**Background**

Our institute studies how machines find their way over rough ground, and its field groups need a robot to carry their sensors. We want a small tracked robot with a laser scanner at the front, driven by radio or by its own computer. The groups will use it outdoors on soil, gravel and paving, and indoors between buildings. We need five a year.

The maker is a general machine shop with sheet-metal and welding departments. It has regular suppliers of castings, mouldings, composites, extrusions, gears, heat treatment, formed plastics, wire parts, printed parts, coatings and electronics.

**Goals**

- Drive at 0.5 m/s on the level.
- Climb a 30 degree slope with its payload, and hold there without power.
- Get onto a single step 150 mm high.
- Pass 20 mm stones under the hull.
- Run for 2 hours on 24 V batteries at a mean of 200 W.
- Carry 5 kg of instruments under cover, on four M4 threads at 100 x 100 mm.
- Let users change batteries without tools, and a track without taking off its wheels.

**Constraints**

- At rest, at most 1,000 mm long, 700 wide and 520 high, for doors and vans.
- At most 60 kg, for two people to lift.
- The scanner is ours: 155 wide, 156 deep, 207 high, 4.5 kg, 24 V, 20 W, RS-422. It has four M6 threads in its back, 110 apart across and 52 apart in height. It looks forward over 180 degrees.
- A small camera on a 1/4-20 foot looks out above the scanner.
- Mud, light rain, and stones drawn into the tracks are normal.
- A latching stop button, or loss of the radio link, must cut the drives and set the brakes.
- The robot must feel low obstacles that touch its front.

**Design reasoning**

## What the ground asks of it

My mass estimate is 45 kg. I size the drives for 50 kg, so 55 kg with the payload.

- **Slope:** 55 x 9.81 x sin 30° = 270 N. At the track's pitch radius of 70 mm that is 9.4 N m a side.
- **Turning on the spot:** with 540 mm of track on the ground, 540 mm between tracks and friction of 0.6, each side pulls 0.6 x 540 N / 4 = 81 N, or 5.7 N m.
- **Stone in a track:** I assume 3 kN of belt pull on the drive shaft.
- **Step:** an arm behind the robot must lift its tail.

## Getting onto a 150 mm step

| Choice | Taken | Rejected | Why it loses |
|---|---|---|---|
| Climbing | Two rear arms with tip wheels | Track wheels with axles at step height | They would be about 284 mm across, twice the size, and need twice the torque for the same pull |
| Arm position | Rear | Front | The arms would sweep through the scanner's view |
| Arm pivot | On the rear axle's line | 100 mm further forward | The same reach takes a 318 mm arm, and 79 N m instead of 54 |
| Arm drive | One motor, common shaft | A motor for each arm | A second drive, only to move the arms separately |
| Frame | Two plates joined by square bars | Welded tub | Weld distortion means boring the axle seats afterwards in a large box |

The price is that the robot climbs tail first, with its scanner looking away.

The arms are 218 mm long and lie inboard of the tracks. Stowed at 59 degrees, the tip wheels' undersides are 194 mm up, so they pass over the step's edge before they come down on it.

## Tracks that can be changed in the field

Each track is a double-sided T20 timing belt, 64 mm wide and 1,520 mm long, on three 22-tooth wheels at 0, 320 and 540 mm. These distances are whole pitches, so all wheels mesh alike.

Flange rings guide the belt. They stand 2.4 mm above the wheel, less than the belt's 3 mm web. Remove the outer rings, slacken the front axle, and the track slides off sideways. An M8 jack screw gives that axle 25 mm of travel. It has no spring, so users must watch the tension.

Mud leaves each tooth gap through a port in the inner ring and a hole in the rim.

## Three shafts on one axis

The rear axle is a fixed hollow tube. The drive shaft runs inside it and the arm's gear hub outside it.

Inside, a two-row ball bearing and a needle bearing stand 40.8 mm apart, and the belt pulls 36.2 mm beyond the needle bearing. The 3 kN stone load puts 3 x 36.2 / 40.8 = 2.7 kN on the ball bearing and 5.7 kN on the needle bearing. Their static ratings are 3.8 and 24 kN.

## Torque, axis by axis

| Axis | Needed | Available |
|---|---|---|
| Each track | 9.4 N m on the slope; about 15 turning there | 14 rated, 24 peak |
| Both arms together | 54 N m | 85 rated; clutch slips at 130 |

**Track drive:** a 150 W, 24 V motor gives 0.4 N m at 3,480 rpm. A 26:1 planetary head and a 40:24 belt make 43:1, so 0.4 x 43.3 x 0.8 = 14 N m at 80 rpm. The track advances 440 mm a turn: 0.59 m/s. The 0.7 N m motor brake holds about 30 N m at the wheel.

**Arm drive:** the centre of mass is estimated at 354 mm behind the front axle. With the arms level, the tips carry about 250 N, and 250 x 0.218 = 54 N m. The same motor drives 258:1 through a self-locking worm box, then an 18:45 gear pair on each side. All 85 N m on one arm gives 390 N at its tip and 1.9 kN on the gear teeth. Over 13 mm of face at module 2 that is about 235 MPa at the tooth root, and 360 MPa when the clutch slips, which suits hardened alloy steel. The flanks then press at about 1,100 and 1,400 MPa, so they need surface hardening, whose depth and limit have to be worked out. The slip clutch protects the gears from shocks, and stop pins end the swing just outside its 190 degrees.

## Nose: scanner, camera and touch

The scanner stands at 150 mm on a bracket, screwed by its back to the bulkhead. The bulkhead bends over it to carry the camera, whose top is at 465 mm.

Beside and ahead of the scanner's opening the hood steps down to 165 mm, the opening's lower edge. Cheeks that ran on at 240 mm would hide both sides from it. The start button sits under this step, behind a hole in the hood's front.

Below, two sprung wire loops with rollers reach 21 mm ahead of the tracks. They slide back 50 mm and swing up over stones. Their switches open at a touch, so a broken lead also reads as one. Two infrared rangers look further ahead.

## Making five a year

No piece justifies a mould or die, except the shell's forming tool.

| Pieces | Material | Process | What it asks of the shape |
|---|---|---|---|
| Side plates, motor plates, arms | 6061-T6, 8 and 10 mm | Laser, then bored | Flat outlines; fits, threads and edge chamfers follow |
| Six bars | 6061-T6, 20 mm square | Sawn, drilled | One length and one hole pattern; one bar has two extra bores |
| Floor, bulkhead, covers, lid, trays | 5052-H32, 2 to 3 mm | Laser and bend | Inside radius equal to thickness |
| Wheels | 6061-T6 | Turned; tooth gaps milled | Gap roots of 3.2 mm radius for a 6 mm cutter |
| Idler axles | C45 | Turned, zinc plated | Steps that fall away from one flange |
| Hollow axles | 7075-T6 | Turned | A smooth journal for polymer bushes |
| Shafts, gears | 42CrMo4 | Turned, ground; gears hobbed, hardened | Room for the hob to run out |
| Gear cases | 6061-T6 | Milled | Open towards the side plate |
| Shell | ABS, 4 mm sheet | Thermoformed, trimmed | 3 degree draft; 2.6 mm wall allowed after stretching; the step's outer edges, drawn sharp, are rounded on the tool |
| Pods, feeler guides | PA12 | Printed | Bosses and bores in one piece |
| Feeler loops | 301 spring wire, 4 mm | Bent | One plane |

Motors, belts, bearings, packs, drivers, computer and radio are bought.

## Power, stopping and wires

Two 25.2 V, 10 Ah packs hold 504 Wh, or 2.5 h at 200 W. Each slides through a hatch with two thumb screws onto a blind-mate plug.

The stop button and a relay in the radio lie in series with the contactor coil and all three brakes. Either one cuts the drives while the computer stays on.

The electronics lie on a deck between the side plates, under a lid that sheds rain outside the hull. Leads from above and from the nose enter through rubber grommets; behind, the bay is open to the motor well. No wire crosses a moving joint except the short feeler-switch leads, which have a slack loop. The stop button's lead also has slack, so the shell can be lifted off before it is unplugged.

## Building and opening it

1. Screw and dowel the bars to one side plate, add the worm drive on its shaft, then the other plate.
2. Fit axles, pinions, gear hubs, gear cases and arms.
3. Fit track motors and drive shafts, then wheels and tracks.
4. Fit the nose parts, bulkhead and floor.
5. Add deck, lid, scanner and camera.
6. Fit battery trays and rear cover, lower the shell, and slide in the packs.

## Check against the brief

| Target | Result | Verdict |
|---|---|---|
| 1,000 x 700 x 520 mm at rest | 866 x 624 x 465 | Met; 925 long with arms level |
| 60 kg, lifted by two people | 45 kg estimated; nothing safe to hold it by | Mass to be tested; lifting missed |
| 0.5 m/s | 0.59 m/s | Met |
| 30° with payload, and hold | 9.4 of 14 N m, and the rest covers ground drag up to 0.28 of the load pressing on the slope; brake about 30 | Torque met; grip to be tested |
| 150 mm step | Balance estimated to allow 167 mm loaded | To be tested |
| 20 mm stones | 25 mm under the side plates and gear cases at the rear axle, as the 5 mm track teeth can sink in and 25 - 5 = 20; the cases' walls are 3 mm for this, since 3.5 mm would end too low, at 24.6; the feelers' rollers hang to 12 mm and must swing up | Hull clearance met, with nothing to spare; soft ground and feelers to be tested |
| 2 h at 200 W, 24 V | 2.5 h from new packs; 2 h takes 400 / 504 = 79% of their charge | Met when new; cold packs to be tested, and worn ones replaced before they fall below 80% |
| 5 kg, M4 at 100 x 100 | On the bay lid, under the shell; 49 N over its 392 mm span stresses the 3 mm sheet to about 11 MPa, and it yields near 190 | Met |
| Battery and track changes | Thumb screws; removable outer rings | Batteries met; track to be tested, as two of each front axle's screws lie behind the floor's front lip |
| Scanner and camera mounts; scanner's supply and data | Four M6 at 110 x 52 mm; 1/4-20 screw; a 24 V, 30 W converter for its 20 W, and the computer's RS-422 port | Met |
| Scanner's 180° view | The hood lies at 165 mm beside and ahead of a scanner opening spanning 165 to 284, whose middle is at 225; only the range pods' tops stand higher, at 168 | To be tested |
| Stop button and lost link | Both open the coil and brake circuit | Met |
| Mud, light rain, stones in the tracks | Drains, seals, lid, but no drain in the floor behind the bulkhead; shaft bearings rated above the assumed 3 kN load | To be tested; the motor well needs its own drain, and a stone's real pull must be measured |
| Front contact | Felt across the middle 280 mm only, less a gap of about 26 mm between the loops; nothing feels ahead of the tracks | Missed at the tracks; elsewhere to be tested, at low speed |
| Five a year | One forming tool | Not costed |

At full speed the feelers leave about 19 mm to stop in, which needs 9 m/s². The rangers must slow the robot to about 0.25 m/s near obstacles, but they look out level at 151 mm and miss low ones. So the feelers must reach further ahead, and across both tracks, with room to slide back there without meeting the belts. Their reach and stroke have to be worked out from a braking test, within the 1,000 - 866 = 134 mm of length left, and their swing from the foot of a 30° slope, which they must clear.

There are no handles: two people lift it by its tracks, where fingers can be caught or slip. Handles must be fixed to the frame at both ends, clear of the feelers, arms and battery hatches, and out of the scanner's and rangers' view. The front one's place has to be worked out together with the feelers' new reach and swing.

The model that follows still has the old feelers, no handles and no drain in the motor well. I will not release it until all three are put right.

design.py (build123d, millimetres) builds the pieces and their assembly, and ends with product, the parts list, where each made piece names the folder of its shop programs. Its other words: bodies: what moves as one, the first standing still; joins: how the copies of a body hold; joints: a tree, each at 0 in the pose drawn; stops: copies that meet at the end of a range; couples: gears, screws, belts and cables; followers: pushed along until they touch; rolls: how it runs on the floor; springs: their two ends; cables: drawn only; order: each copy with the way it comes from, and how far; show: about six seconds of the product at work; along: threaded on before the wire is fixed; carries: the load of its use; yearly: how many are made in a year; spec: the ratings, loads, sizes and flows of such a product; drives: what moves each axis; tools: tool points with their payload. Part 1 of 4:

FILE: design.py
"""II: a tracked all-terrain robot with a laser scanner in the nose and a pair of flippers under the tail wing."""
import math
from functools import cache

from build123d import *

# x runs to the robot's left, y from the front axle to the rear.
SIDES = (1, -1)  # left, right
LOW, HIGH = (Align.CENTER, Align.CENTER, Align.MIN), (Align.CENTER, Align.CENTER, Align.MAX)
CLEAR = {3: 3.4, 4: 4.5, 5: 5.5, 6: 6.6, 8: 9}  # clearance holes
COARSE = {4: 4.8, 5: 5.8, 6: 7}  # the same in laser-cut sheet
PITCH = {3: 0.5, 4: 0.7, 5: 0.8, 6: 1, 8: 1.25}
LEAD_IN, PLATE_LEAD_IN = 0.5, 0.3
EDGE_BREAK = 0.4  # on the cut edges of thick plates that a hand meets
SLIP = 0.04  # off the shaft of a pilot or keyed seat
TIGHT, PRESS, SLIDE = 0.03, 0.01, 0.02  # seats of ball bearings: P7 bore, k5 shaft, and H7 bore or g6 shaft


def polar(radius, angle, centre=(0, 0)):
    return centre[0] + radius * math.cos(math.radians(angle)), centre[1] + radius * math.sin(math.radians(angle))


def bolt_circle(diameter, count, start=0):
    return [polar(diameter / 2, start + 360 * k / count) for k in range(count)]


def corners(x, y):
    return [(i * x, j * y) for i in SIDES for j in SIDES]


# Tracks: double-sided T20 timing belt on 22-tooth wheels
TRACK_X, TRACK_W, TRACK_PITCH, TRACK_WEB = 270, 64, 20, 3
TRACK_TOOTH = (10.15, 6.5, 5)  # root, tip, height
WHEEL_TEETH, WHEEL_D, WHEEL_W = 22, 137.2, 72
AXLE_Z = WHEEL_D / 2 + TRACK_WEB + TRACK_TOOTH[2]
MID_Y, REAR_Y = 16 * TRACK_PITCH, 27 * TRACK_PITCH
WHEEL_X = TRACK_X - WHEEL_W / 2  # inner face
GAP_W, GAP_DEPTH, GAP_R, GAP_FLANK = 11.8, 6, 3.2, 20  # root radius for a 6 mm cutter
RING_D, RING_BORE, RING_T, RING_PLAY = 142, 118, 3, 0.3
RING_SCREWS = [polar(64, (tooth + 0.5) * 360 / WHEEL_TEETH) for tooth in (1, 5, 9, 12, 16, 20)]  # the outer rings come off to change a track
RING_SINK_D, RING_SCREW_DEPTH = 6.72, 9  # ISO 10642 M3
MUD_PORT_D, MUD_PORTS, MUD_DRAIN_Z = 6, bolt_circle(131, WHEEL_TEETH), 36  # mud leaves each gap through the inner ring and through the rim
RECESS_D, RECESS_DEPTH = 114, 22
WEB_T = 6
HUB_END = WHEEL_W - RECESS_DEPTH
TIP_D, DRAIN_D, DRAIN_Z, DRAINS = 138, 7, HUB_END + 7, 11  # a tip wheel carries no belt, and rolls on its plain rim
TIP_POCKET_D = 128
IDLER_HUB_D, IDLER_HUB_START, DRIVE_HUB_D, DRIVE_HUB_START = 54, 10, 40, 20

# Bearings: bore, outside, width, outside of the inner ring
B6004, B3804, NKI20, F6904, B6901 = (20, 42, 12, 27), (20, 32, 10, 24.5), (20, 32, 16, 24), (20, 37, 9, 25.5), (12, 24, 6, 15.8)
F6904_FLANGE, END_FLOAT = (40, 2), 0.2
WASHER_D, WASHER_T, END_THREAD, END_DEPTH, END_GAP = 26, 3, 6, 15, 0.5
SPACER_D, SPACER_BORE = 25, 20.2
SPACER_L = HUB_END - IDLER_HUB_START - 2 * B6004[2]

# Frame
INNER_X, PLATE_T = 192, 8
OUTER_X = INNER_X + PLATE_T
BELLY_Z, FLOOR_T, BAR = 36, 2, 20
FLOOR_Z = BELLY_Z + FLOOR_T
NOSE_Y, NOSE_Z, TAIL_Y, FLANK_Z, LID_Z, HIP_Z, SKID_Z = -62, 100, 600, 132, 188, 178, 25
BULKHEAD_Y, BULKHEAD_T = 151, 3
FRONT_BAR, GEARBOX_BAR = (16, 112), (TAIL_Y - BAR / 2, 166)
BATTERY_BAR = (448, GEARBOX_BAR[1])
LOW_BARS = [(y, FLOOR_Z + BAR / 2) for y in (BULKHEAD_Y + BULKHEAD_T + BAR / 2, 365, TAIL_Y - BAR / 2)]
CROSS_BARS = [*LOW_BARS, FRONT_BAR, BATTERY_BAR]
BAR_UPRIGHT_X, BAR_LEVEL_X, BAR_END_DEPTH = (50, 166), (68, 140), 15
DOWEL_D, DOWEL_L, DOWEL_SEAT, DOWEL_FIT, DOWELS = 4, 12, 7, 0.02, [(6, 6), (-6, -6)]  # two in each end of a bar: tight there, free in the side plate
LIP_Y, LIP_HALF, GLACIS_Z, GLACIS = FRONT_BAR[0] - BAR / 2 - FLOOR_T, 160, 52, 30
FLOOR_LINE = [(TAIL_Y, BELLY_Z + FLOOR_T / 2),
              (LIP_Y + FLOOR_T / 2 + (GLACIS_Z - BELLY_Z - FLOOR_T / 2) / math.tan(math.radians(GLACIS)), BELLY_Z + FLOOR_T / 2),
              (LIP_Y + FLOOR_T / 2, GLACIS_Z), (LIP_Y + FLOOR_T / 2, FRONT_BAR[1] + BAR / 2)]
FLOOR_WIDE_Y, FLOOR_HALF = 62, INNER_X - 0.5
COVER_T, COVER_HALF, COVER_NECK, COVER_TOP = 2, 189, 185, (148, 366)
CHEEK_Z, CHEEK_Y, CHEEK_SLOPE = (HIP_Z + 3, 332), 500, ((500, 200), (584, 332))
COVER_LINE = [(-COVER_HALF, CHEEK_Y), (-COVER_HALF, TAIL_Y + COVER_T / 2), (COVER_HALF, TAIL_Y + COVER_T / 2), (COVER_HALF, CHEEK_Y)]
PANEL_THREAD, PANEL_HOLE, PANEL_DEPTH = 22, 22.5, 36  # IEC 60947 22 mm control station
MAIN_FUSE_AT, MAIN_AT, CHARGE_FUSE_AT, CHARGE_AT = PANEL_AT = (60, 285), (105, 285), (150, 285), (150, 325)
CLINCH, CLINCH_H = {4: (5.4, 7.9), 5: (6.4, 8.7)}, 2  # self-clinching nuts: shank and body

# Stub axles and track tensioners
AXLE_FLANGE_D, AXLE_FLANGE_T, AXLE_PILOT_D, AXLE_PILOT_L, AXLE_BODY_D = 50, 8, 12, 7, 26
AXLE_BOLTS = bolt_circle(40, 4, 45)
TAKE_UP = (10, 15)  # slack and tight travel of a sliding axle
BLOCK, BLOCK_T, BLOCK_END, JACK_DEPTH = 40, 16, 135, 42  # the block's tail takes the axle's moment back to where the side plate is high
BLOCK_TAIL = [(BLOCK_END - 10, k * AXLE_BOLTS[0][1]) for k in SIDES]
LUG_L, LUG_H, LUG_SCREW_Y, POD_SCREW_Y = 25, 2 * (NOSE_Z - AXLE_Z), -52, -43
LUG_SCREWS = [(LUG_SCREW_Y, AXLE_Z + k * 14) for k in SIDES]
JACK_X, LUG_Y, POD_SCREW_DEPTH = INNER_X - BLOCK_T / 2, NOSE_Y + LUG_L / 2, 12

# Rear axles: a fixed hollow axle, with the drive shaft inside and the flipper hub outside
HOLLOW_FLANGE_D, HOLLOW_FLANGE_T, HOLLOW_PILOT_D, JOURNAL_D, JOURNAL_L = 74, 6, 50, 45, 42
HOLLOW_X, JOURNAL_X = INNER_X - HOLLOW_FLANGE_T, OUTER_X + 1
CAP_X = JOURNAL_X + JOURNAL_L
HOLLOW_BOLTS, CAP_BOLTS, CAP_BOLT_DEPTH = bolt_circle(62, 6), bolt_circle(38.5, 4, 45), 8
CAP_D, CAP_T, CAP_SPIGOT, SHOULDER_BORE = 58, 7, 1, 28
SEAL, SEAL_TIGHT = (20, 30, 5), 0.25  # DIN 3760 A
# A two-row ball bearing locates the shaft, and a needle bearing beside the wheel takes the track's pull: 3 kN, with a stone in the belt, puts 2.7 and 5.7 kN on them
SHAFT_BEARING_X = (HOLLOW_X + 2, CAP_X - CAP_SPIGOT - END_FLOAT - NKI20[2])
COLLAR_X, SLEEVE_BORE = SHAFT_BEARING_X[0] + B3804[2], 28.5
SEAT_D, COLLAR_D = 16, 23.5
KEY, KEY_L, KEY_DEPTH, KEYWAY_OVER = 5, 25, 3, 2.3  # DIN 6885, two opposite each other in each hub
SET_SCREW_L = 6

# Final drives: AT5 belt 390 x 25
BELT_PITCH, BELT_TEETH, BELT_TOOTH, BELT_WEB, BELT_W, BELT_UNDER = 5, 78, (3.6, 2.5, 1.2), 1.5, 25, 0.61
BIG_TEETH, SMALL_TEETH, PULLEY_W, PULLEY_X, PULLEY_FLANGE = 40, 24, 30, 152, (42, 2)
MOTOR_AT, MOTOR_X, MOTOR_PLATE, MOTOR_PLATE_T = (426, 85), 141, (76, 88), 8
MOTOR_PILOT_D, MOTOR_BOLTS, MOTOR_SLIDE = 32, bolt_circle(45, 4, 45), 4
MOTOR_SHAFT_D, MOTOR_SHAFT_L, MOTOR_KEY, MOTOR_KEY_L = 12, 50, 4, 25
BEARING_PLATE_X, MOTOR_SEAT_D = INNER_X - MOTOR_PLATE_T, B6901[1] - 2 * PRESS  # the gearhead's shaft has a bearing beyond its pulley
PILLARS, PILLAR_D, PILLAR_SPIGOT, PILLAR_THREAD_DEPTH = corners(30, 36), 12, (8, 7.5), 13
PILLAR_L = BEARING_PLATE_X - MOTOR_X - MOTOR_PLATE_T

# Flippers
FLIPPER_UP, FLIPPER_L, FLIPPER_SWING = 59, 218, 190  # the tip wheel swings from under the wing to under the track
TIP_AT = polar(FLIPPER_L, FLIPPER_UP, (REAR_Y, AXLE_Z))
FLIPPER_ENDS = (-FLIPPER_SWING - 2, 1)  # just beyond that swing each arm meets a stop pin
ARM_X, ARM_T, ARM_ROOT_D, ARM_W, ARM_BLEND = 222, 10, 85, 52, 20
ARM_WINDOW = (70, 180, 20)
STOP_PIN_D, STOP_PIN_DEPTH, STOP_PIN_REACH, STOP_WASHER = 20, 23, (54, 78), (21, 6.3, 4)
STOP_PINS = [polar((ARM_W + STOP_PIN_D) / 2, FLIPPER_UP + end + way, polar(reach, FLIPPER_UP + end, (REAR_Y, AXLE_Z)))
             for end, reach, way in zip(FLIPPER_ENDS, STOP_PIN_REACH, (-90, 90))]
MODULE, GEAR_TEETH, PINION_TEETH, BACKLASH, MESH_ANGLE = 2, 45, 18, 0.15, 120
MESH = MODULE * (GEAR_TEETH + PINION_TEETH) / 2
CROSS_AT = polar(MESH, MESH_ANGLE, (REAR_Y, AXLE_Z))
PINION_PHASE = MESH_ANGLE + 180 + 180 / PINION_TEETH + (MESH_ANGLE - FLIPPER_UP) % (360 / GEAR_TEETH) * GEAR_TEETH / PINION_TEETH
BUSH_D, BUSH_L, BUSH_FLANGE_D, BUSH_FLANGE_T = 50, 16, 58, 2
BUSH_TIGHT, BUSH_PLAY = 0.08, 0.1  # pressing closes the bore to 45, and the running play comes off the journal
GEAR_X, GEAR_L = JOURNAL_X + BUSH_FLANGE_T + END_FLOAT, JOURNAL_L - 2 * (BUSH_FLANGE_T + END_FLOAT)
GEAR_HUB_D, ARM_BOLTS, GEAR_FACE_X, GEAR_BOSS_D = 60, bolt_circle(72, 6), 217, 82.8
O_RING, O_RING_X, O_RING_GROOVE = (80, 2), 219.6, 2.5  # ISO 3601
PINION_X, PINION_L, PINION_BOSS = OUTER_X + F6904_FLANGE[1] + 0.3, 14, (24, 1)
SQUARE, SQUARE_R, SQUARE_PLAY, SQUARE_D = 14, 1, 0.15, 18.4  # the pinions' seats
CROSS_D, WORM_KEY, WORM_KEY_L, WORM_KEY_DEPTH = 20, 6, 50, 3.5
WORM_HALF, WORM_OFFSET, WORM_BOLT_X, SENSOR_T, SENSOR_BOLTS = 39, 40, 22, 10, bolt_circle(46, 2)  # size 40 worm box
TORQUE_BUSH, TORQUE_SLEEVE = (12, BAR), (9, BAR + 2)  # the box rides on the cross shaft, and two rubber bushes take its torque
COLLAR, COLLAR_THREAD = (CROSS_D, 32, 14), 6  # DIN 705 A
# Each gear pair runs in grease in a closed case, bedded on the side plate with sealant
GUARD_GAP, GUARD_WALL, GUARD_BLEND, GUARD_BORE = 1.5, 3, 9, 83.3
GUARD_ROOM, GUARD_H, GUARD_CUP = GEAR_FACE_X + 0.7 - OUTER_X, ARM_X - 0.5 - OUTER_X, (35, 27, 29, 24)  # the cup covers the pinion's screw: outside, height, bore, depth
GUARD_EARS, GUARD_EAR_D, GUARD_SINK = [(u, k * v) for u, v in ((53, 27), (-5, 57)) for k in SIDES], 13, (8, 4.5)

WALL, RIM_Z, HOOD_HALF, DRAFT, FOOT_Z = 2.6, 102, 213, 3, 70
# Hood sections: y and z on the centre line, y of the section's foot, crown, depth of the shoulder, half width of the top
HOOD = [(-27, 85, 60, 3, 26, 174), (-24, 120, 62, 3, 26, 174), (-20, 160, 65, 3, 30, 171), (-9, 197, 69, 4, 35, 167),
        (14, 225, 74, 5, 42, 164), (48, 240, 82, 6, 50, 160), (95, 247, 104, 7, 58, 157), (150, 257, 150, 9, 64, 154),
        (220, 277, 220, 12, 70, 152), (300, 305, 300, 15, 72, 150), (380, 334, 380, 17, 70, 150), (460, 361, 460, 17, 60, 152),
        (530, 378, 530, 14, 46, 156), (600, 384, 600, 10, 36, 160), (660, 381, 660, 8, 32, 162), (710, 367, 710, 8, 32, 162),
        (750, 338, 750, 8, 32, 162)]
SHOULDER_R = (40, 26)
# Wing, seen from the side: y, z and radius of each corner
WING = [(412, FOOT_Z, 0), (418, 160, 8), (436, 175, 20), (502, 178, 40), (627, 377, 58), (692, 373, 120), (746, 352, 18), (780, 374, 8), (796, FOOT_Z, 0)]
WING_HALF, WING_END, WING_LIP_Y, WING_LIP_X, WING_BLEND = 312, 768, 429, 222, 6
NOTCH_HALF, NOTCH_Z, NOTCH_END, NOTCH_R = 85, 112, 172, 10
STEP_Y, STEP_R = 95, 10  # ahead of this step the hood lies no higher than the foot of the scanner's opening
SLOT_AT, SLOT_W, SLOT_L = (-118, 141), 34, 36
SHELL_SCREW = (329, 182)
SKIRT_SCREWS = [(105, 122), (403, 134)]
BUFFER_D, BUFFER_WALL, BUFFER_L, CUSHION_T, CUSHION_SQUEEZE = 14, 4, (10, 7), 2, 0.4
RIB_T, RIB_HALF, RIB_Z, RIB_SCREWS = 8, 120, (322, 371.4, 379.3), [(k * 100, 335) for k in SIDES]  # it ties the tail to the rear cover: foot, ends, crown
RIB_Y = TAIL_Y + COVER_T + CUSHION_T
STOP_AT, STOP_PAD_Z, STOP_PAD_R, STOP_PAD_H, STOP_PAD_LEAN = (-115, 220), 274, 22, 26, 30  # the emergency stop stands on the hood, behind the scanner

# Scanner, camera and aerial
SCANNER_W, SCANNER_D, SCANNER_H, SCANNER_Z = 155, 156, 207, 150
SCANNER_Y = BULKHEAD_Y - SCANNER_D
SCANNER_FOOT, SCANNER_BROW, SCANNER_COLUMN, SCANNER_BULGE, MIRROR_Y = 15, 134, 88, 9, 72
DISPLAY = (54, 4, 24)
SCANNER_BOLTS, SCANNER_THREAD_DEPTH = [(k * 55, z) for z in (218, 270) for k in SIDES], 8  # the LMS 200's four M6 holes in its back
SCANNER_PLUG, SCANNER_PLUG_AT = (36, 14, 30), (40, 150)
BRACKET_T, BRACKET_HALF = 4, 82
BRACKET_LINE = [(LIP_Y - BRACKET_T / 2, FRONT_BAR[1] - BAR / 2), (LIP_Y - BRACKET_T / 2, SCANNER_Z - BRACKET_T / 2),
                (BULKHEAD_Y - BRACKET_T / 2, SCANNER_Z - BRACKET_T / 2), (BULKHEAD_Y - BRACKET_T / 2, 116)]
BRACKET_SCREW_Z = 127
NAME_PLATE, NAME_Z = (124, 40, 1), 124
BASE, BASE_Y, BASE_R, BASE_EDGE = (124, 105, 17), 60, 5, 1.5
BASE_SINK = (8, 1.5)
BASE_WALL, BASE_TOP, BASE_POCKET_R, BASE_NOTCH = 4, 6, 24, (30, 10)
LEAD_D, LEAD_X, GROMMET_SQUEEZE = 2.5, 4.5, 1.5  # compass and aerial leads
BASE_BOLTS, CAMERA_AT, AERIAL_AT = corners(55, 45.5), (0, -8), (48, 38)
BASE_Z = SCANNER_Z + SCANNER_H + CLINCH_H + BULKHEAD_T
# The bulkhead closes the electronics bay, rises behind the scanner as its mount, and bends over it to carry the camera base
NECK_HALF, MAST_HALF, MAST_Z = 20, 66, 282
BULKHEAD_OUTLINE = [(FLOOR_HALF, FLOOR_Z + 0.5), (FLOOR_HALF, LID_Z + 13), (MAST_HALF, LID_Z + 13), (MAST_HALF, MAST_Z), (NECK_HALF, MAST_Z)]
BULKHEAD_LINE = [(BULKHEAD_Y + BULKHEAD_T / 2, MAST_Z), (BULKHEAD_Y + BULKHEAD_T / 2, BASE_Z - BULKHEAD_T / 2), (BASE_Y, BASE_Z - BULKHEAD_T / 2)]
CAMERA_THREAD, CAMERA_SCREW_L = 6.35, 12.7  # 1/4-20 tripod screw
BUTTON_PLATE_T, BUTTON_Z = 2, 141

# Range pods and feelers
POD_D, POD_T, POD_Y = 68, 18, -50
POD_FACE, POD_WALL, POD_FOOT_T, POD_LIP = 10, 3, 14, 3
RANGER, RANGER_UP, RANGER_HOLES = (29.5, 13, 13.5), 17, 37  # Sharp GP2Y0A21
# A feeler slides up and back in its guide, against two springs, until it lies behind the tracks' noses and above the belly.
# The guide rests in slots of the floor's lip, and swings up when something passes under it.
FEELER_X, FEELER_W, FEELER_D, FEELER_R, FEELER_DOWN = 77.5, 125, 4, 18, 30
FEELER_AT, FEELER_L, FEELER_TAIL, FEELER_STROKE, FEELER_LIFT, FEELER_PLAY = (37, 92), 150, 30, 50, 24, 0.5  # about the guide's pivot
ROLLER_D, ROLLER_WALL, ROLLER_L = 10, 2.75, 80
ROLLER_STOP = (7, 1.8, 4)  # rubber rings keep the roller out of the bends: outside, wall, length
RAIL, RAIL_GAP, GUIDE_FRONT, GUIDE_REAR, GUIDE_SHELF = (5, 18), 9, (-81, -61), (17, 27), 4
RAIL_X = FEELER_W / 2 - RAIL_GAP - RAIL[0]
FEELER_COLLAR, FEELER_SPRING = (16, 6), (0.5, 7, 30, 100)  # wire, outside, active coils, free length
SPRING_Y = GUIDE_FRONT[1] + FEELER_COLLAR[1]
SPRING_L = GUIDE_REAR[0] - SPRING_Y
SADDLE_HALF, SADDLE_CHEEK, SADDLE_BACK, SADDLE_Z, SADDLE_NOSE, PIVOT = RAIL_X - FEELER_PLAY, 15, 4, (-22, 8), 7, (4, 20)
SADDLE_SCREWS = [(k * (SADDLE_HALF - SADDLE_CHEEK / 2), z) for k in SIDES for z in (-14, 1)]
# The outer collar holds the switch closed, and lets it open after 2 mm of the stroke
SWITCH, SWITCH_HOLES, PLUNGER, PLUNGER_COLLAR = (10, 16, 20), [(k * 5.5, -15) for k in SIDES], (8, 5), (7, 2, -4.5)
PLUNGER_OUT, PLUNGER_SPARE, SWITCH_BACK = 3, 1, 2.5
SWITCH_PLACE = Location(Plane((0, GUIDE_FRONT[1] - SWITCH_BACK, GUIDE_SHELF + SWITCH[0] / 2), (0, 0, 1), (0, 1, 0)))

# Batteries: each pack slides in through a hatch in the rear cover, onto a plug
PACK, PACK_X, PACK_GAP, PACK_PLUG_Z, PACK_FUSE_Z = (90, 160, 70), sum(BAR_UPRIGHT_X) / 2, 1.5, 200, 236
PACK_PLUG, PACK_PLUG_DEPTH = (28, 5, 17, 9), 22  # flange and nose
TRAY_T, TRAY_Z, TRAY_LIP, TRAY_WALL, STRAP_TOP_GAP = 2, GEARBOX_BAR[1] + BAR / 2, 16, (56, 78), 1
PAD, PAD_SQUEEZE = (80, 40, 10), 2.6
PACK_Y, PACK_Z = TAIL_Y + COVER_T - PAD[2] + PAD_SQUEEZE - PACK[1], TRAY_Z + TRAY_T
TRAY_Y, FOOT_X = PACK_Y - PACK_PLUG[1] - TRAY_T, BAR_UPRIGHT_X[1] - PACK_X
STRAP_X, STRAP_END = PACK[0] / 2 + PACK_GAP + TRAY_T / 2, FOOT_X + 7
STRAP_LINE = [(k * x, z) for k in (-1, 1) for x, z in [(STRAP_END, TRAY_T / 2), (STRAP_X, TRAY_T / 2), (STRAP_X, PACK[2] + STRAP_TOP_GAP + TRAY_T / 2)][::-k]]
LIP_LINE = [(k * STRAP_X, z) for k in (-1, 1) for z in (TRAY_LIP, TRAY_T / 2)[::-k]]
WALL_LINE = [(TRAY_Y + TRAY_T / 2, TRAY_WALL[1]), (TRAY_Y + TRAY_T / 2, TRAY_T / 2), (TAIL_Y, TRAY_T / 2)]
TRAY_LIP_Y = (BATTERY_BAR[0] + BAR, GEARBOX_BAR[0] - BAR)
HATCH, HATCH_R, HATCH_Z, HATCH_SCREW_X = (132, 84), 6, PACK_Z + PACK[2] / 2 + 1, 57

# Electronics bay: the deck lies on the low bars, and the lid on the side plates
DECK_T, DECK_HALF, DECK_Y = 4, 186, (158, 384)
DECK_Z = FLOOR_Z + BAR + DECK_T
DECK_SCREWS = [(k * BAR_UPRIGHT_X[1], y) for k in SIDES for y, z in LOW_BARS[:2]]
GASKET_T, GASKET_SQUEEZE, GASKET_H = 4, 1.2, 7
LID_T, LID_HALF, LID_DAM, LID_Y = 3, OUTER_X + 1, 14, (BULKHEAD_Y + BULKHEAD_T + GASKET_T - GASKET_SQUEEZE, 385)  # rain runs off its sides, outside the hull
LID_LINE = [(y + k * LID_T / 2, LID_Z + z) for y, k in zip(LID_Y, SIDES) for z in (LID_DAM, LID_T / 2)[::k]]
LID_SCREWS, LID_SCREW_DEPTH = (190, 360), 12
PAYLOAD_Y, PAYLOAD_HOLES = 315, corners(50, 50)  # VESA 100, M4
GROMMET_T, GROMMET_LAP = 2, 8  # slit from each hole to its edge, and glued over an opening
LID_ENTRY_Y, LID_ENTRY, LID_LEADS = 184, (96, 12), {"data": (-40, 5), "stop": (-25, 4), "compass": (-12, LEAD_D), "camera": (0, 4), "aerial": (12, LEAD_D), "power": (40, 5)}
NOSE_ENTRY_AT, NOSE_ENTRY, NOSE_LEADS = (125, 140), (30, 12), [(x, 3) for x in (-9, 0, 9)]
# Units on the deck: places, foot and height
DRIVER_AT, DRIVER = [(61, 320), (-99, 320), (-19, 320)], (78, 125, 27)  # left, right, flipper
COMPUTER_AT, COMPUTER = (-95, 206), (110, 96, 36)
CONVERTER_AT, CONVERTER = (-168, 222), (35, 96, 30)
SHUNT_AT, SHUNT = (-163, 314), (41, 78, 35)
RADIO_AT, RADIO = (138, 214), (64, 80, 22)
BUS_AT, BUS = (120, 300), (36, 84, 26)
CONTACTOR_AT, CONTACTOR = (164, 300), (40, 64, 50)
FUSE_AT, FUSE = (120, 364), (30, 36, 18)
UNIT_FOOT, UNIT_EAR = 4.5, 10
CLIP, CLIP_WAY, CLIP_AT, BACK_CLIP_Z = (20, 16, 2), (12.5, 5), (70, 118), 270  # cable clips on the side plates and on the bulkhead
BOARD_AT, BOARD, BOARD_HOLES, BOARD_LIFT = (32, 206), (136, 96, 1.6), corners(63, 43) + [(0, k * 31) for k in SIDES], 8
BOARD_Z, STANDOFF_D = DECK_Z + BOARD_LIFT, 4.2
# The middle of each of the board's sockets
SOCKETS = {"right ranger": (-48, -41), "right feeler": (-33, -41), "start": (-19, -41), "scanner": (14, -41), "left feeler": (33, -41), "left ranger": (48, -41),
           "right driver": (-47, 41), "flipper driver": (-28, 41), "right brake": (-14, 41), "flipper brake": (-5, 41), "stop": (4, 41), "left brake": (13, 41),
           "left driver": (27, 41), "coil": (41, 41), "supply": (51, 41), "angle": (-3, -41), "computer": (-56, 0), "radio": (58, -20)}


# ---------------------------------------------------------------- outlines that several pieces share

def stepped(start, steps, bore=False, lead_in=LEAD_IN):
    """Radius and z along a row of (diameter, end) steps, with a lead-in on each corner that stands out."""
    way, points = -1 if bore else 1, []
    for k, (d, end) in enumerate(steps):
        r = d / 2
        first, last = [not 0 <= i < len(steps) or way * (d - steps[i][0]) > 2 * lead_in for i in (k - 1, k + 1)]
        points += [(r - way * lead_in, start), (r, start + lead_in)] if first else [(r, start)]
        points += [(r, end - lead_in), (r - way * lead_in, end)] if last else [(r, end)]
        start = end
    return points


def half_section(outside, inside=None):
    inside = inside or [(0, outside[0][1]), (0, outside[-1][1])]
    with BuildSketch(Plane.XZ) as section:
        Polygon(*outside, *inside[::-1], align=None)
    return section.sketch


def bent_section(plane, line, thickness):
    """Sheet along its middle line, bent to an inside radius of one thickness."""
    with BuildSketch(plane) as section:
        with BuildLine():
            FilletPolyline(*line, radius=1.5 * thickness)
        trace(line_width=thickness)
    return section.sketch


def gear_outline(teeth):
    """A hobbed 20 degree spur gear, with a gap on +X."""
    angle, r, tip_round = math.radians(20), MODULE * teeth / 2, MODULE / 4
    involute = lambda a: math.tan(a) - a
    half_gap = lambda q: (math.pi * MODULE / 2 + BACKLASH) / (2 * r) - involute(angle) + involute(math.acos(r * math.cos(angle) / q))
    land = math.pi * MODULE / 4 + BACKLASH / 2 - 1.25 * MODULE * math.tan(angle) - tip_round * math.tan(math.radians(35))
    root = []
    for normal in map(math.radians, (0, 25, 45, 60, 70)):
        along = MODULE * math.tan(normal)
        x, y = r - MODULE - tip_round * math.cos(normal), along + tip_round * math.sin(normal)
        root.append((math.hypot(x, y), math.atan2(y, x) - (along - land) / r))
    flank = [(q, half_gap(q)) for q in (root[-1][0] + (r + MODULE - root[-1][0]) * k / 4 for k in range(1, 5))]
    side = [polar(q, math.degrees(a)) for q, a in root + flank]
    with BuildSketch() as gap:
        with BuildLine():
            for k in SIDES:
                Spline(*[(x, k * y) for x, y in side])
            ThreePointArc(side[0], (root[0][0], 0), (side[0][0], -side[0][1]))
            Polyline(side[-1], (r + 2 * MODULE, side[-1][1]), (r + 2 * MODULE, -side[-1][1]), (side[-1][0], -side[-1][1]))
        make_face()
    with BuildSketch() as outline:
        Circle(r + MODULE)
        with PolarLocations(0, teeth):
            add(gap.sketch, mode=Mode.SUBTRACT)
    return outline.sketch


def wheel_gap():
    """One gap of a T20 wheel, on +X."""
    root, slope = WHEEL_D / 2 - GAP_DEPTH, math.tan(math.radians(GAP_FLANK))
    with BuildSketch() as gap:
        Polygon(*[(root + h, k * (GAP_W / 2 + (h - GAP_DEPTH) * slope)) for h, k in ((0, -1), (16, -1), (16, 1), (0, 1))], align=None)
        fillet(gap.vertices().group_by(Axis.X)[0], GAP_R)
    return gap.sketch


def belt_places(centres, radii, count, first):
    """(point, outward angle) of each tooth on the pitch line round two wheels on X, and the angle of a tooth on the second.
    One tooth lies at the angle `first` on the first wheel."""
    lean = math.acos((radii[0] - radii[1]) / centres)
    span = centres * math.sin(lean)
    wraps = [radii[0] * (2 * math.pi - 2 * lean), span, radii[1] * 2 * lean, span]
    places, second = [], 0
    for k in range(count):
        s = (radii[0] * (math.radians(first) - lean) + k * sum(wraps) / count) % sum(wraps)
        if s < sum(wraps[:2]):
            out, along, wheel = lean + min(s, wraps[0]) / radii[0], max(s - wraps[0], 0), 0
        else:
            s -= sum(wraps[:2])
            out, along, wheel = -lean + min(s, wraps[2]) / radii[1], max(s - wraps[2], 0), 1
            second = second if along else math.degrees(out)
        out = math.degrees(out)
        places.append((polar(along, out + 90, polar(radii[wheel], out, (wheel * centres, 0))), out))
    return places, second


def belt_outline(centres, radii, under, web, tooth, places, ways):
    """A timing belt whose inner face lies `under` the pitch line; ways: -1 teeth inside, 1 outside."""
    root, tip, high = tooth
    lean = math.degrees(math.acos((radii[0] - radii[1]) / centres))
    with BuildSketch() as outline:
        for lift, mode in ((web - under, Mode.ADD), (-under, Mode.SUBTRACT)):
            a, b = [[polar(radii[k] + lift, turn, (k * centres, 0)) for turn in (lean, 180 - 180 * k, -lean)] for k in (0, 1)]
            with BuildLine():
                ThreePointArc(*a)
                ThreePointArc(*b)
                Line(a[0], b[0])
                Line(a[2], b[2])
            make_face(mode=mode)
        for way in ways:
            face = -under + web * (way > 0)
            flank = [(web / 2 - under, root / 2 + (root - tip) * web / (4 * high)), (face + way * high, tip / 2)]
            with Locations(*[Location(point, out) for point, out in places]):
                Polygon(*[*flank, *[(x, -y) for x, y in flank[::-1]]][::-way], align=None)
    return outline.sketch


def mouths(part, *diameters):
    """The edges of a part's bores of these sizes."""
    return [e for e in part.edges().filter_by(GeomType.CIRCLE) if e.is_closed and any(abs(2 * e.radius - d) < 1e-6 for d in diameters)]


def ear_holes(size):
    return [(0, k * (size[1] - UNIT_EAR) / 2) for k in SIDES]


def skirt_x(z):
    return HOOD_HALF - (z - RIM_Z) * math.tan(math.radians(DRAFT))


# ---------------------------------------------------------------- shell

@cache
def hood(inset):
    with BuildPart() as body:
        for k, (y, z, foot, crown, drop, top) in enumerate(HOOD):
            up = Vector(0, y - foot, z - FOOT_Z)
            before, after = HOOD[max(k - 1, 0)], HOOD[min(k + 1, len(HOOD) - 1)]
            square = abs(up.normalized().cross(Vector(0, after[0] - before[0], after[1] - before[1]).normalized()).X)
            high = up.length - inset * (1 / square - 1)
            shoulder = skirt_x(FOOT_Z + (high - drop) * up.Z / up.length)
            half = [(skirt_x(FOOT_Z), 0), (shoulder, high - drop), (top, high - 1.5 * crown)]
            with BuildSketch(Plane((0, foot, FOOT_Z), (1, 0, 0), Vector(1, 0, 0).cross(up))) as section:
                Polygon(*half, (0, high + crown / 2), *[(-x, h) for x, h in half[::-1]], align=None)
                for x, radius in ((0, 0.35 * top * top / crown), (top, SHOULDER_R[0]), (shoulder, SHOULDER_R[1])):
                    fillet([v for v in section.vertices() if abs(abs(v.X) - x) < 1e-3 and v.Y > 1], radius)
                if inset:
                    offset(amount=-inset, kind=Kind.INTERSECTION)
        loft()
    return body.part


@cache
def wing(inset):
    with BuildPart() as body:
        with BuildSketch(Plane.YZ) as side:
            Polygon(*[(y, z) for y, z, r in WING[::-1]], align=None)
            for y, z, radius in WING[1:-1]:
                fillet(side.vertices().sort_by_distance((y, z))[0], radius)
            if inset:
                offset(amount=-inset, kind=Kind.INTERSECTION)
        extrude(amount=WING_HALF + 20 - inset, both=True)
    return body.part


def scanner_view(inset):
    """The room that the hood leaves beside and ahead of the scanner's opening."""
    foot, back, high = SCANNER_Z + SCANNER_FOOT - inset, STEP_Y + inset, 200
    with BuildPart() as room:
        with BuildSketch(Plane.YZ) as side:
            Polygon((-80, foot), (back, foot), (back + high * math.tan(math.radians(DRAFT)), foot + high), (-80, foot + high), align=None)
            fillet(side.vertices().sort_by_distance((back, foot))[0], STEP_R + inset)
        extrude(amount=HOOD_HALF + 20, both=True)
    return room.part


@cache
def skin(inset):
    """Hood and wing, blended where they meet, with the stop button's pad and the step for the scanner's view."""
    halves = [body(inset).split(Plane.XY.offset(FOOT_Z + 10)) for body in (hood, wing)]
    lean = math.radians(STOP_PAD_LEAN)
    top = STOP_PAD_R - inset * math.tan(math.pi / 4 - lean / 2)
    with BuildPart() as pad:
        with Locations((*STOP_AT, STOP_PAD_Z - inset)):
            Cone(top + STOP_PAD_H * math.tan(lean), top, STOP_PAD_H, align=HIGH)
        fillet(pad.edges().sort_by(Axis.Z)[-1], WING_BLEND - inset)
    with BuildPart() as both:
        add(halves)
        fillet([e for e in new_edges(*halves, combined=both.part) if e.center().Z > RIM_Z], WING_BLEND + inset)
        add(pad.part)
        add(scanner_view(inset), mode=Mode.SUBTRACT)
    return both.part


def make_shell():
    with BuildPart() as shell:
        add(skin(0))
        add(skin(WALL), mode=Mode.SUBTRACT)
        with Locations((0, WING_END, RIM_Z)):
            Box(2 * WING_HALF, 900, 400, align=(Align.CENTER, Align.MAX, Align.MIN), mode=Mode.INTERSECT)
        with BuildSketch(Plane.XY.offset(NOTCH_Z)):  # the scanner stands in this notch
            with Locations((0, NOTCH_END)):
                RectangleRounded(2 * NOTCH_HALF, 300, NOTCH_R, align=(Align.CENTER, Align.MAX))
        extrude(amount=300, mode=Mode.SUBTRACT)
        with BuildSketch(Plane.XZ):
            with Locations(SLOT_AT):
                SlotOverall(SLOT_L, SLOT_W, rotation=90)
        extrude(amount=40, both=True, mode=Mode.SUBTRACT)
        with BuildSketch(Plane.XY.offset(FOOT_Z)):  # the tracks pass under the wing
            with Locations(*[(k * (WING_LIP_X + 60), WING_LIP_Y - NOTCH_R) for k in SIDES]):
                SlotOverall(120, 2 * NOTCH_R)
        extrude(amount=120, mode=Mode.SUBTRACT)
        with Locations(*[across(k, skirt_x(z), (y, z)) for y, z in (*SKIRT_SCREWS, SHELL_SCREW) for k in SIDES]):
            Hole(CLEAR[6] / 2, 5)
        with Locations((*STOP_AT, STOP_PAD_Z)):
            Hole(PANEL_HOLE / 2, 5)
    return shell.part


def make_shell_rib():
    foot, ends, crown = RIB_Z
    with BuildPart() as rib:
        with BuildSketch():
            with BuildLine():
                Polyline((-RIB_HALF, ends), (-RIB_HALF, foot), (RIB_HALF, foot), (RIB_HALF, ends))
                ThreePointArc((RIB_HALF, ends), (0, crown), (-RIB_HALF, ends))
            make_face()
        extrude(amount=RIB_T)
        with Locations(*RIB_SCREWS):
            Hole(COARSE[6] / 2)
    return rib.part


def make_tube(diameter, wall, length):
    with BuildPart() as tube:
        Cylinder(diameter / 2, length, align=LOW)
        Hole(diameter / 2 - wall)
    return tube.part


def make_skirt_buffer():
    return make_tube(BUFFER_D, BUFFER_WALL, BUFFER_L[0])


def make_flank_buffer():
    return make_tube(BUFFER_D, BUFFER_WALL, BUFFER_L[1])


# ---------------------------------------------------------------- frame

SIDE_OUTLINE = [(NOSE_Y, 48), (30, 48), (50, BELLY_Z), (REAR_Y - 62, BELLY_Z), (REAR_Y - 25, SKID_Z), (REAR_Y + 25, SKID_Z), (TAIL_Y, BELLY_Z), (TAIL_Y, HIP_Z),
                (LID_Y[1] + 15, HIP_Z), (LID_Y[1] + 5, LID_Z), (BULKHEAD_Y, LID_Z), (BULKHEAD_Y - 20, FLANK_Z), (20, FLANK_Z), (5, 120), (5, NOSE_Z), (NOSE_Y, NOSE_Z)]
GUARD_SCREWS = [polar(v, MESH_ANGLE + 90, polar(u, MESH_ANGLE, (REAR_Y, AXLE_Z))) for u, v in GUARD_EARS]
SIDE_BORES = [((REAR_Y, AXLE_Z), HOLLOW_PILOT_D), (CROSS_AT, F6904[1] - TIGHT), *[(at, AXLE_PILOT_D) for at in (*STOP_PINS, (MID_Y, AXLE_Z))]]
SIDE_TAPS = {5: [(REAR_Y + u, AXLE_Z + v) for u, v in HOLLOW_BOLTS] + SKIRT_SCREWS + [SHELL_SCREW], 4: GUARD_SCREWS}
SIDE_HOLES = {6: [*CROSS_BARS, GEARBOX_BAR], 5: [(MID_Y + u, AXLE_Z + v) for u, v in AXLE_BOLTS] + LUG_SCREWS}
SIDE_DOWELS = [(y + u, z + v) for y, z in SIDE_HOLES[6] for u, v in DOWELS]


def axle_slots():
    """Slots for the front axle and its block, which tighten along -X."""
    with BuildSketch() as slots:
        with Locations(((TAKE_UP[0] - TAKE_UP[1]) / 2, 0)):
            SlotCenterToCenter(sum(TAKE_UP), AXLE_PILOT_D + 0.3)
            with Locations(*[(0, k * AXLE_BOLTS[0][1]) for k in SIDES]):
                SlotCenterToCenter(sum(TAKE_UP) + 2 * AXLE_BOLTS[0][0], CLEAR[5])
            with Locations(*BLOCK_TAIL):
                SlotCenterToCenter(sum(TAKE_UP), CLEAR[5])
    return slots.sketch


def side_blank():
    with BuildSketch() as blank:
        Polygon(*SIDE_OUTLINE, align=None)
        fillet(blank.vertices(), 4)
        with Locations((0, AXLE_Z)):
            add(axle_slots(), mode=Mode.SUBTRACT)
        with Locations(*[(MOTOR_AT[0] + u, MOTOR_AT[1] + v) for u, v in PILLARS]):
            SlotCenterToCenter(2 * MOTOR_SLIDE, CLEAR[5], mode=Mode.SUBTRACT)
    return blank.sketch


def make_side_plate():
    with BuildPart() as plate:
        extrude(side_blank(), amount=PLATE_T)
        chamfer([edge for face in plate.faces().filter_by(Plane.XY) for edge in face.outer_wire().edges()], EDGE_BREAK)
        for centre, diameter in SIDE_BORES:
            with Locations(centre):
                Hole(diameter / 2)
        chamfer(mouths(plate, *[diameter for centre, diameter in SIDE_BORES]), PLATE_LEAD_IN)
        for thread, places in SIDE_TAPS.items():
            with Locations(*places):
                Hole(thread / 2)
        for thread, places in SIDE_HOLES.items():
            with Locations(*places):
                Hole(CLEAR[thread] / 2)
        with Locations(*SIDE_DOWELS):
            Hole((DOWEL_D + DOWEL_FIT) / 2)
        with Locations(*[facing(1, (y, LID_Z, PLATE_T / 2)) for y in LID_SCREWS]):
            Hole(4 / 2, LID_SCREW_DEPTH + 2)
    return plate.part


def make_cross_bar():
    with BuildPart() as bar:
        Box(2 * INNER_X, BAR, BAR)
        with Locations(*[across(k, INNER_X, (0, 0)) for k in SIDES]):
            Hole(6 / 2, BAR_END_DEPTH + 3)
        with Locations(*[across(k, INNER_X, at) for k in SIDES for at in DOWELS]):
            Hole((DOWEL_D - DOWEL_FIT) / 2, DOWEL_SEAT + 1)
            with Locations(under((0, 0, -DOWEL_SEAT - 1))):  # the drill's point
                Cone((DOWEL_D - DOWEL_FIT) / 2, 0, 0.3 * DOWEL_D, align=LOW, mode=Mode.SUBTRACT)
        with Locations(*[(k * x, 0) for k in SIDES for x in BAR_UPRIGHT_X]):
            Hole(5 / 2)
        with Locations(*[facing(-1, (k * x, 0, 0)) for k in SIDES for x in BAR_LEVEL_X]):
            Hole(5 / 2)
    return bar.part


def make_gearbox_bar():
    with BuildPart() as bar:
        add(make_cross_bar())
        with Locations(*[facing(-1, (k * WORM_BOLT_X, 0, 0)) for k in SIDES]):
            Hole(TORQUE_BUSH[0] / 2)
    return bar.part


def on_rail(y, down, side):
    """Height at y of the upper (1) or lower (-1) face of a feeler's guide that slopes by `down`."""
    slope = math.radians(down)
    return FEELER_AT[1] - (FEELER_AT[0] - y) * math.tan(slope) + side * RAIL[1] / 2 / math.cos(slope)


FLOOR_HOLES = [(k * x, y) for y, z in LOW_BARS for x in BAR_UPRIGHT_X for k in SIDES]
FLOOR_DRAINS, FLOOR_DRAIN_D = [(k * 110, BULKHEAD_Y - 12) for k in SIDES], 12
LIP_HOLES = [(k * x, FRONT_BAR[1]) for x in BAR_LEVEL_X for k in SIDES]
SADDLE_HOLES = [(k * FEELER_X + x, FEELER_AT[1] + z) for k in SIDES for x, z in SADDLE_SCREWS]
# The ends of the lip's slots are the guides' stops
LIP_SLOT_Z = (on_rail(LIP_Y, FEELER_DOWN, -1), on_rail(LIP_Y + FLOOR_T, FEELER_DOWN - FEELER_LIFT, 1))
LIP_SLOT = (RAIL[0] + 2 * RAIL_GAP + 2, LIP_SLOT_Z[1] - LIP_SLOT_Z[0], 0.8)
LIP_SLOTS = [(i * FEELER_X + j * (FEELER_W - RAIL[0]) / 2, sum(LIP_SLOT_Z) / 2) for i in SIDES for j in SIDES]


def make_floor():
    with BuildPart() as floor:
        extrude(bent_section(Plane.YZ, FLOOR_LINE, FLOOR_T), amount=LIP_HALF, both=True)
        with Locations((0, FLOOR_WIDE_Y, BELLY_Z)):
            Box(2 * FLOOR_HALF, TAIL_Y - FLOOR_WIDE_Y, FLOOR_T, align=(Align.CENTER, Align.MIN, Align.MIN))
        with Locations(*[(x, y, FLOOR_Z) for x, y in FLOOR_HOLES], *[facing(-1, (x, LIP_Y, z)) for x, z in LIP_HOLES]):
            Hole(COARSE[5] / 2, FLOOR_T)
        with Locations(*[facing(-1, (x, LIP_Y, z)) for x, z in SADDLE_HOLES]):
            Hole(COARSE[4] / 2, FLOOR_T)
        with Locations(*[(x, y, FLOOR_Z) for x, y in FLOOR_DRAINS]):
            Hole(FLOOR_DRAIN_D / 2, FLOOR_T)
        with BuildSketch(Plane.XZ.offset(-LIP_Y)):
            with Locations(*LIP_SLOTS):
                RectangleRounded(*LIP_SLOT)
        extrude(amount=-FLOOR_T, mode=Mode.SUBTRACT)
    return floor.part


BULKHEAD_SCREWS = [(k * x, LOW_BARS[0][1]) for x in BAR_LEVEL_X for k in SIDES]
BRACKET_HOLES = [[(k * BAR_LEVEL_X[0], z) for k in SIDES] for z in (FRONT_BAR[1], BRACKET_SCREW_Z)]
NOSE_ENTRIES = [(k * NOSE_ENTRY_AT[0], NOSE_ENTRY_AT[1]) for k in SIDES]


def bulkhead_wall():
    """The upright part, below the neck."""
    with BuildSketch() as wall:
        Polygon(*BULKHEAD_OUTLINE, *[(-x, z) for x, z in BULKHEAD_OUTLINE[::-1]], align=None)
        fillet([v for v in wall.vertices() if abs(v.X) > NECK_HALF], 3)
        with Locations(*BULKHEAD_SCREWS, *BRACKET_HOLES[1]):
            Circle(COARSE[5] / 2, mode=Mode.SUBTRACT)
        with Locations(*SCANNER_BOLTS):
            Circle(COARSE[6] / 2, mode=Mode.SUBTRACT)
        with Locations(*NOSE_ENTRIES):
            SlotOverall(*NOSE_ENTRY, mode=Mode.SUBTRACT)
    return wall.sketch


def make_bulkhead():
    with BuildPart() as bulkhead:
        with BuildSketch(Plane.XZ.offset(-BULKHEAD_Y)):
            add(bulkhead_wall())
        extrude(amount=-BULKHEAD_T)
        extrude(bent_section(Plane.YZ, BULKHEAD_LINE, BULKHEAD_T), amount=NECK_HALF, both=True)
        with BuildSketch(Plane.XY.offset(BASE_Z)):
            with Locations((0, BASE_Y)):
                RectangleRounded(*BASE[:2], BASE_R)
        extrude(amount=-BULKHEAD_T)
        with Locations(*[(x, BASE_Y + y, BASE_Z) for x, y in BASE_BOLTS]):
            Hole(CLINCH[4][0] / 2, BULKHEAD_T)
    return bulkhead.part


COVER_SCREWS = [(k * x, z) for z in (LOW_BARS[2][1], GEARBOX_BAR[1]) for x in BAR_LEVEL_X for k in SIDES]
COVER_OUTLINE = [(OUTER_X, BELLY_Z), (OUTER_X, HIP_Z), (COVER_NECK, HIP_Z), (COVER_NECK, CHEEK_Z[1] + 4), COVER_TOP]
COVER_VENTS, VENT = [(0, 210 + 12 * k) for k in range(6)], (70, 5)
COVER_HOLES = {COARSE[5]: COVER_SCREWS, PANEL_HOLE: PANEL_AT, 12: [(k * WORM_BOLT_X, GEARBOX_BAR[1]) for k in SIDES]}
HATCH_SCREWS = [(side * PACK_X + k * HATCH_SCREW_X, HATCH_Z) for side in SIDES for k in SIDES]
COVER_NUTS = HATCH_SCREWS + RIB_SCREWS


def cover_openings():
    with BuildSketch() as openings:
        for diameter, places in COVER_HOLES.items():
            with Locations(*places):
                Circle(diameter / 2)
        with Locations(*COVER_VENTS):
            SlotOverall(*VENT)
        with Locations(*[(k * PACK_X, PACK_Z + PACK[2] / 2) for k in SIDES]):
            RectangleRounded(PACK[0] + 2 * PACK_GAP, PACK[2] + 2 * PACK_GAP, PACK_GAP)
    return openings.sketch


def make_rear_cover():
    with BuildPart() as cover:
        extrude(bent_section(Plane.XY.offset(CHEEK_Z[0]), COVER_LINE, COVER_T), amount=CHEEK_Z[1] - CHEEK_Z[0], dir=(0, 0, 1))
        with BuildSketch(Plane.YZ):  # the cheeks follow the wing
            Polygon(*CHEEK_SLOPE, (CHEEK_Y, CHEEK_Z[1]), align=None)
        extrude(amount=OUTER_X, both=True, mode=Mode.SUBTRACT)
        with BuildSketch(Plane.XZ.offset(-TAIL_Y)):
            Polygon(*COVER_OUTLINE, *[(-x, z) for x, z in COVER_OUTLINE[::-1]], align=None)
        extrude(amount=-COVER_T)
        with BuildSketch(Plane.XZ.offset(-TAIL_Y)):
            add(cover_openings())
            with Locations(*COVER_NUTS):
                Circle(CLINCH[5][0] / 2)
        extrude(amount=-COVER_T, mode=Mode.SUBTRACT)
    return cover.part


# ---------------------------------------------------------------- wheels and tracks

def idler_inside(pocket):
    return stepped(0, [(pocket, IDLER_HUB_START), (B6004[1] - TIGHT, IDLER_HUB_START + B6004[2]), (36, HUB_END - B6004[2]),
                       (B6004[1] - TIGHT, HUB_END), (RECESS_D, WHEEL_W)], bore=True)


WHEEL_OUTSIDE = stepped(0, [(RING_BORE - RING_PLAY, RING_T), (WHEEL_D, WHEEL_W - RING_T), (RING_BORE - RING_PLAY, WHEEL_W)])
TIP_WHEEL_OUTSIDE = stepped(0, [(TIP_D, WHEEL_W)], lead_in=1.5)
IDLER_INSIDE, TIP_WHEEL_INSIDE = idler_inside(RECESS_D), idler_inside(TIP_POCKET_D)
DRIVE_INSIDE = stepped(0, [(RECESS_D, DRIVE_HUB_START), (SEAT_D, HUB_END), (RECESS_D, WHEEL_W)], bore=True)
SPACER_OUTSIDE, SPACER_INSIDE = stepped(0, [(SPACER_D, SPACER_L)], lead_in=0.3), stepped(0, [(SPACER_BORE, SPACER_L)], bore=True, lead_in=0.3)
WASHER_OUTSIDE = stepped(0, [(WASHER_D, WASHER_T)])


def make_drum(outside, inside, hub, pocket):
    with BuildPart() as drum:
        revolve(half_section(outside, inside), Axis.Z)
        with BuildSketch():
            Circle(pocket / 2)
            Circle(hub / 2, mode=Mode.SUBTRACT)
        extrude(amount=HUB_END - WEB_T, mode=Mode.SUBTRACT)
    return drum.part


def make_wheel(inside, hub):
    with BuildPart() as wheel:
        add(make_drum(WHEEL_OUTSIDE, inside, hub, RECESS_D))
        with BuildSketch():
            with PolarLocations(0, WHEEL_TEETH):
                add(wheel_gap())
        extrude(amount=WHEEL_W, mode=Mode.SUBTRACT)
        with Locations((0, 0, MUD_DRAIN_Z)), PolarLocations(WHEEL_D / 2, WHEEL_TEETH):
            Cylinder(DRAIN_D / 2, WHEEL_D - RECESS_D + 4, rotation=(0, 90, 0), mode=Mode.SUBTRACT)
        with Locations(*[(x, y, z) for x, y in RING_SCREWS for z in (RING_T, WHEEL_W - RING_T)]):
            Hole(3 / 2, RING_SCREW_DEPTH + 1.5)
    return wheel.part


def make_idler_wheel():
    return make_wheel(IDLER_INSIDE, IDLER_HUB_D)


def make_tip_wheel():
    with BuildPart() as wheel:
        add(make_drum(TIP_WHEEL_OUTSIDE, TIP_WHEEL_INSIDE, IDLER_HUB_D, TIP_POCKET_D))
        with Locations((0, 0, DRAIN_Z)), PolarLocations(TIP_D / 2, DRAINS):
            Cylinder(DRAIN_D / 2, TIP_D - RECESS_D + 4, rotation=(0, 90, 0), mode=Mode.SUBTRACT)
    return wheel.part

def make_drive_wheel():
    with BuildPart() as wheel:
        add(make_wheel(DRIVE_INSIDE, DRIVE_HUB_D))
        Box(SEAT_D + 2 * KEYWAY_OVER, KEY, WHEEL_W, align=LOW, mode=Mode.SUBTRACT)
    return wheel.part


def ring_blank(ports=()):
    with BuildSketch() as blank:
        Circle(RING_D / 2)
        Circle(RING_BORE / 2, mode=Mode.SUBTRACT)
        if ports:
            with Locations(*ports):
                Circle(MUD_PORT_D / 2, mode=Mode.SUBTRACT)
    return blank.sketch


def make_flange_ring(ports=()):
    with BuildPart() as ring:
        extrude(ring_blank(ports), amount=RING_T)
        with Locations(*[(x, y, RING_T) for x, y in RING_SCREWS]):
            CounterSinkHole(CLEAR[3] / 2, RING_SINK_D / 2, counter_sink_angle=90)
    return ring.part


def make_ported_ring():
    return make_flange_ring(MUD_PORTS)


def make_bearing_spacer():
    with BuildPart() as spacer:
        revolve(half_section(SPACER_OUTSIDE, SPACER_INSIDE), Axis.Z)
    return spacer.part


def make_end_washer():
    with BuildPart() as washer:
        revolve(half_section(WASHER_OUTSIDE), Axis.Z)
        Hole(CLEAR[END_THREAD] / 2)
    return washer.part


def axle_outside(face):
    """An idler's axle whose flange bears on x = face."""
    return stepped(-AXLE_PILOT_L, [(AXLE_PILOT_D - SLIP, 0), (AXLE_FLANGE_D, AXLE_FLANGE_T), (AXLE_BODY_D, WHEEL_X + IDLER_HUB_START - face),
                                   (B6004[0] - SLIDE, WHEEL_X + HUB_END - END_GAP - face)])


STUB_OUTSIDE, TIP_OUTSIDE = axle_outside(OUTER_X), axle_outside(ARM_X + ARM_T)


def make_axle(outside):
    with BuildPart() as axle:
        revolve(half_section(outside), Axis.Z)
        with Locations((0, 0, outside[-1][1])):
            Hole(END_THREAD / 2, END_DEPTH + 3)
        with Locations(*AXLE_BOLTS):
            Hole(5 / 2)
    return axle.part


def make_stub_axle():
    return make_axle(STUB_OUTSIDE)


def make_tip_axle():
    return make_axle(TIP_OUTSIDE)


def make_tension_block():
    with BuildPart() as block:
        with Locations((-BLOCK / 2, 0)):
            Box(BLOCK_END + BLOCK / 2, BLOCK, BLOCK_T, align=(Align.MIN, Align.CENTER, Align.MIN))
        with Locations(*AXLE_BOLTS):
            Hole(CLEAR[5] / 2)
        with Locations(*BLOCK_TAIL):
            Hole(5 / 2)
        with Locations(across(-1, BLOCK / 2, (0, BLOCK_T / 2))):
            Hole(8 / 2, JACK_DEPTH + 3)
    return block.part


def make_jack_lug():
    with BuildPart() as lug:
        Box(BLOCK_T, LUG_L, LUG_H)
        with Locations(facing(-1, (0, 0, 0))):
            Hole(CLEAR[8] / 2)
        with Locations(*[across(1, 0, (y - LUG_Y, z - AXLE_Z)) for y, z in LUG_SCREWS]):
            Hole(5 / 2)
        with Locations((0, POD_SCREW_Y - LUG_Y, LUG_H / 2)):
            Hole(5 / 2, POD_SCREW_DEPTH + 2.5)
    return lug.part


def make_track():
    radius = WHEEL_TEETH * TRACK_PITCH / (2 * math.pi)
    places, _ = belt_places(REAR_Y, (radius, radius), 2 * REAR_Y // TRACK_PITCH + WHEEL_TEETH, 90)
    with BuildPart() as track:
        extrude(belt_outline(REAR_Y, (radius, radius), radius - WHEEL_D / 2, TRACK_WEB, TRACK_TOOTH, places, (-1, 1)), amount=TRACK_W / 2, both=True)
    return track.part


# ---------------------------------------------------------------- rear axles and track drives

HOLLOW_L = CAP_X - HOLLOW_X
HOLLOW_OUTSIDE = stepped(0, [(HOLLOW_FLANGE_D, HOLLOW_FLANGE_T), (HOLLOW_PILOT_D - SLIP, JOURNAL_X - HOLLOW_X), (JOURNAL_D - BUSH_PLAY, HOLLOW_L)])
HOLLOW_INSIDE = stepped(0, [(SHOULDER_BORE, SHAFT_BEARING_X[0] - HOLLOW_X), (B3804[1] + SLIDE, HOLLOW_L)], bore=True)
CAP_OUTSIDE = stepped(-CAP_SPIGOT, [(NKI20[1] - SLIP, 0), (CAP_D, CAP_T)], lead_in=0.3)
CAP_INSIDE = stepped(-CAP_SPIGOT, [(SHOULDER_BORE - 1, CAP_T - SEAL[2]), (SEAL[1], CAP_T)], bore=True, lead_in=0.3)
DRIVE_SHAFT_OUTSIDE = stepped(END_GAP, [(d, x - PULLEY_X) for d, x in (
    (SEAT_D - SLIP / 2, PULLEY_X + PULLEY_W + END_GAP), (B3804[0] + PRESS, COLLAR_X), (COLLAR_D, SHAFT_BEARING_X[1]),
    (NKI20[0] + PRESS, WHEEL_X + DRIVE_HUB_START), (SEAT_D - SLIP / 2, WHEEL_X + HUB_END - END_GAP))])
SLEEVE_L, PULLEY_SPACER_L = SHAFT_BEARING_X[1] - COLLAR_X, SHAFT_BEARING_X[0] - PULLEY_X - PULLEY_W
SLEEVE_OUTSIDE, SLEEVE_INSIDE = stepped(0, [(B3804[1] - 0.1, SLEEVE_L)], lead_in=0.3), stepped(0, [(SLEEVE_BORE, SLEEVE_L)], bore=True, lead_in=0.3)
PULLEY_SPACER_OUTSIDE = stepped(0, [(SPACER_D, PULLEY_SPACER_L)], lead_in=0.3)
PULLEY_SPACER_INSIDE = stepped(0, [(SPACER_BORE, PULLEY_SPACER_L)], bore=True, lead_in=0.3)
PILLAR_OUTSIDE = stepped(-PILLAR_SPIGOT[1], [(PILLAR_SPIGOT[0] - SLIP, 0), (PILLAR_D, PILLAR_L), (PILLAR_SPIGOT[0] - SLIP, PILLAR_L + PILLAR_SPIGOT[1])], lead_in=0.3)
DRIVE_KEYS = (PULLEY_W / 2, WHEEL_X + (DRIVE_HUB_START + HUB_END) / 2 - PULLEY_X)
BELT_RADII = [teeth * BELT_PITCH / (2 * math.pi) for teeth in (BIG_TEETH, SMALL_TEETH)]
BELT_CENTRES = math.dist(MOTOR_AT, (REAR_Y, AXLE_Z))
BELT_ANGLE = math.degrees(math.atan2(MOTOR_AT[1] - AXLE_Z, MOTOR_AT[0] - REAR_Y))
BELT_PLACES, MOTOR_PHASE = belt_places(BELT_CENTRES, BELT_RADII, BELT_TEETH, 270 - BELT_ANGLE)


def keyseat(floor, middle, length, width):
    """The outline of a key that lies along Z, on the floor of its seat."""
    with BuildSketch(Plane.YZ.offset(floor)) as seat:
        with Locations((0, middle)):
            SlotOverall(length, width, rotation=90)
    return seat.sketch
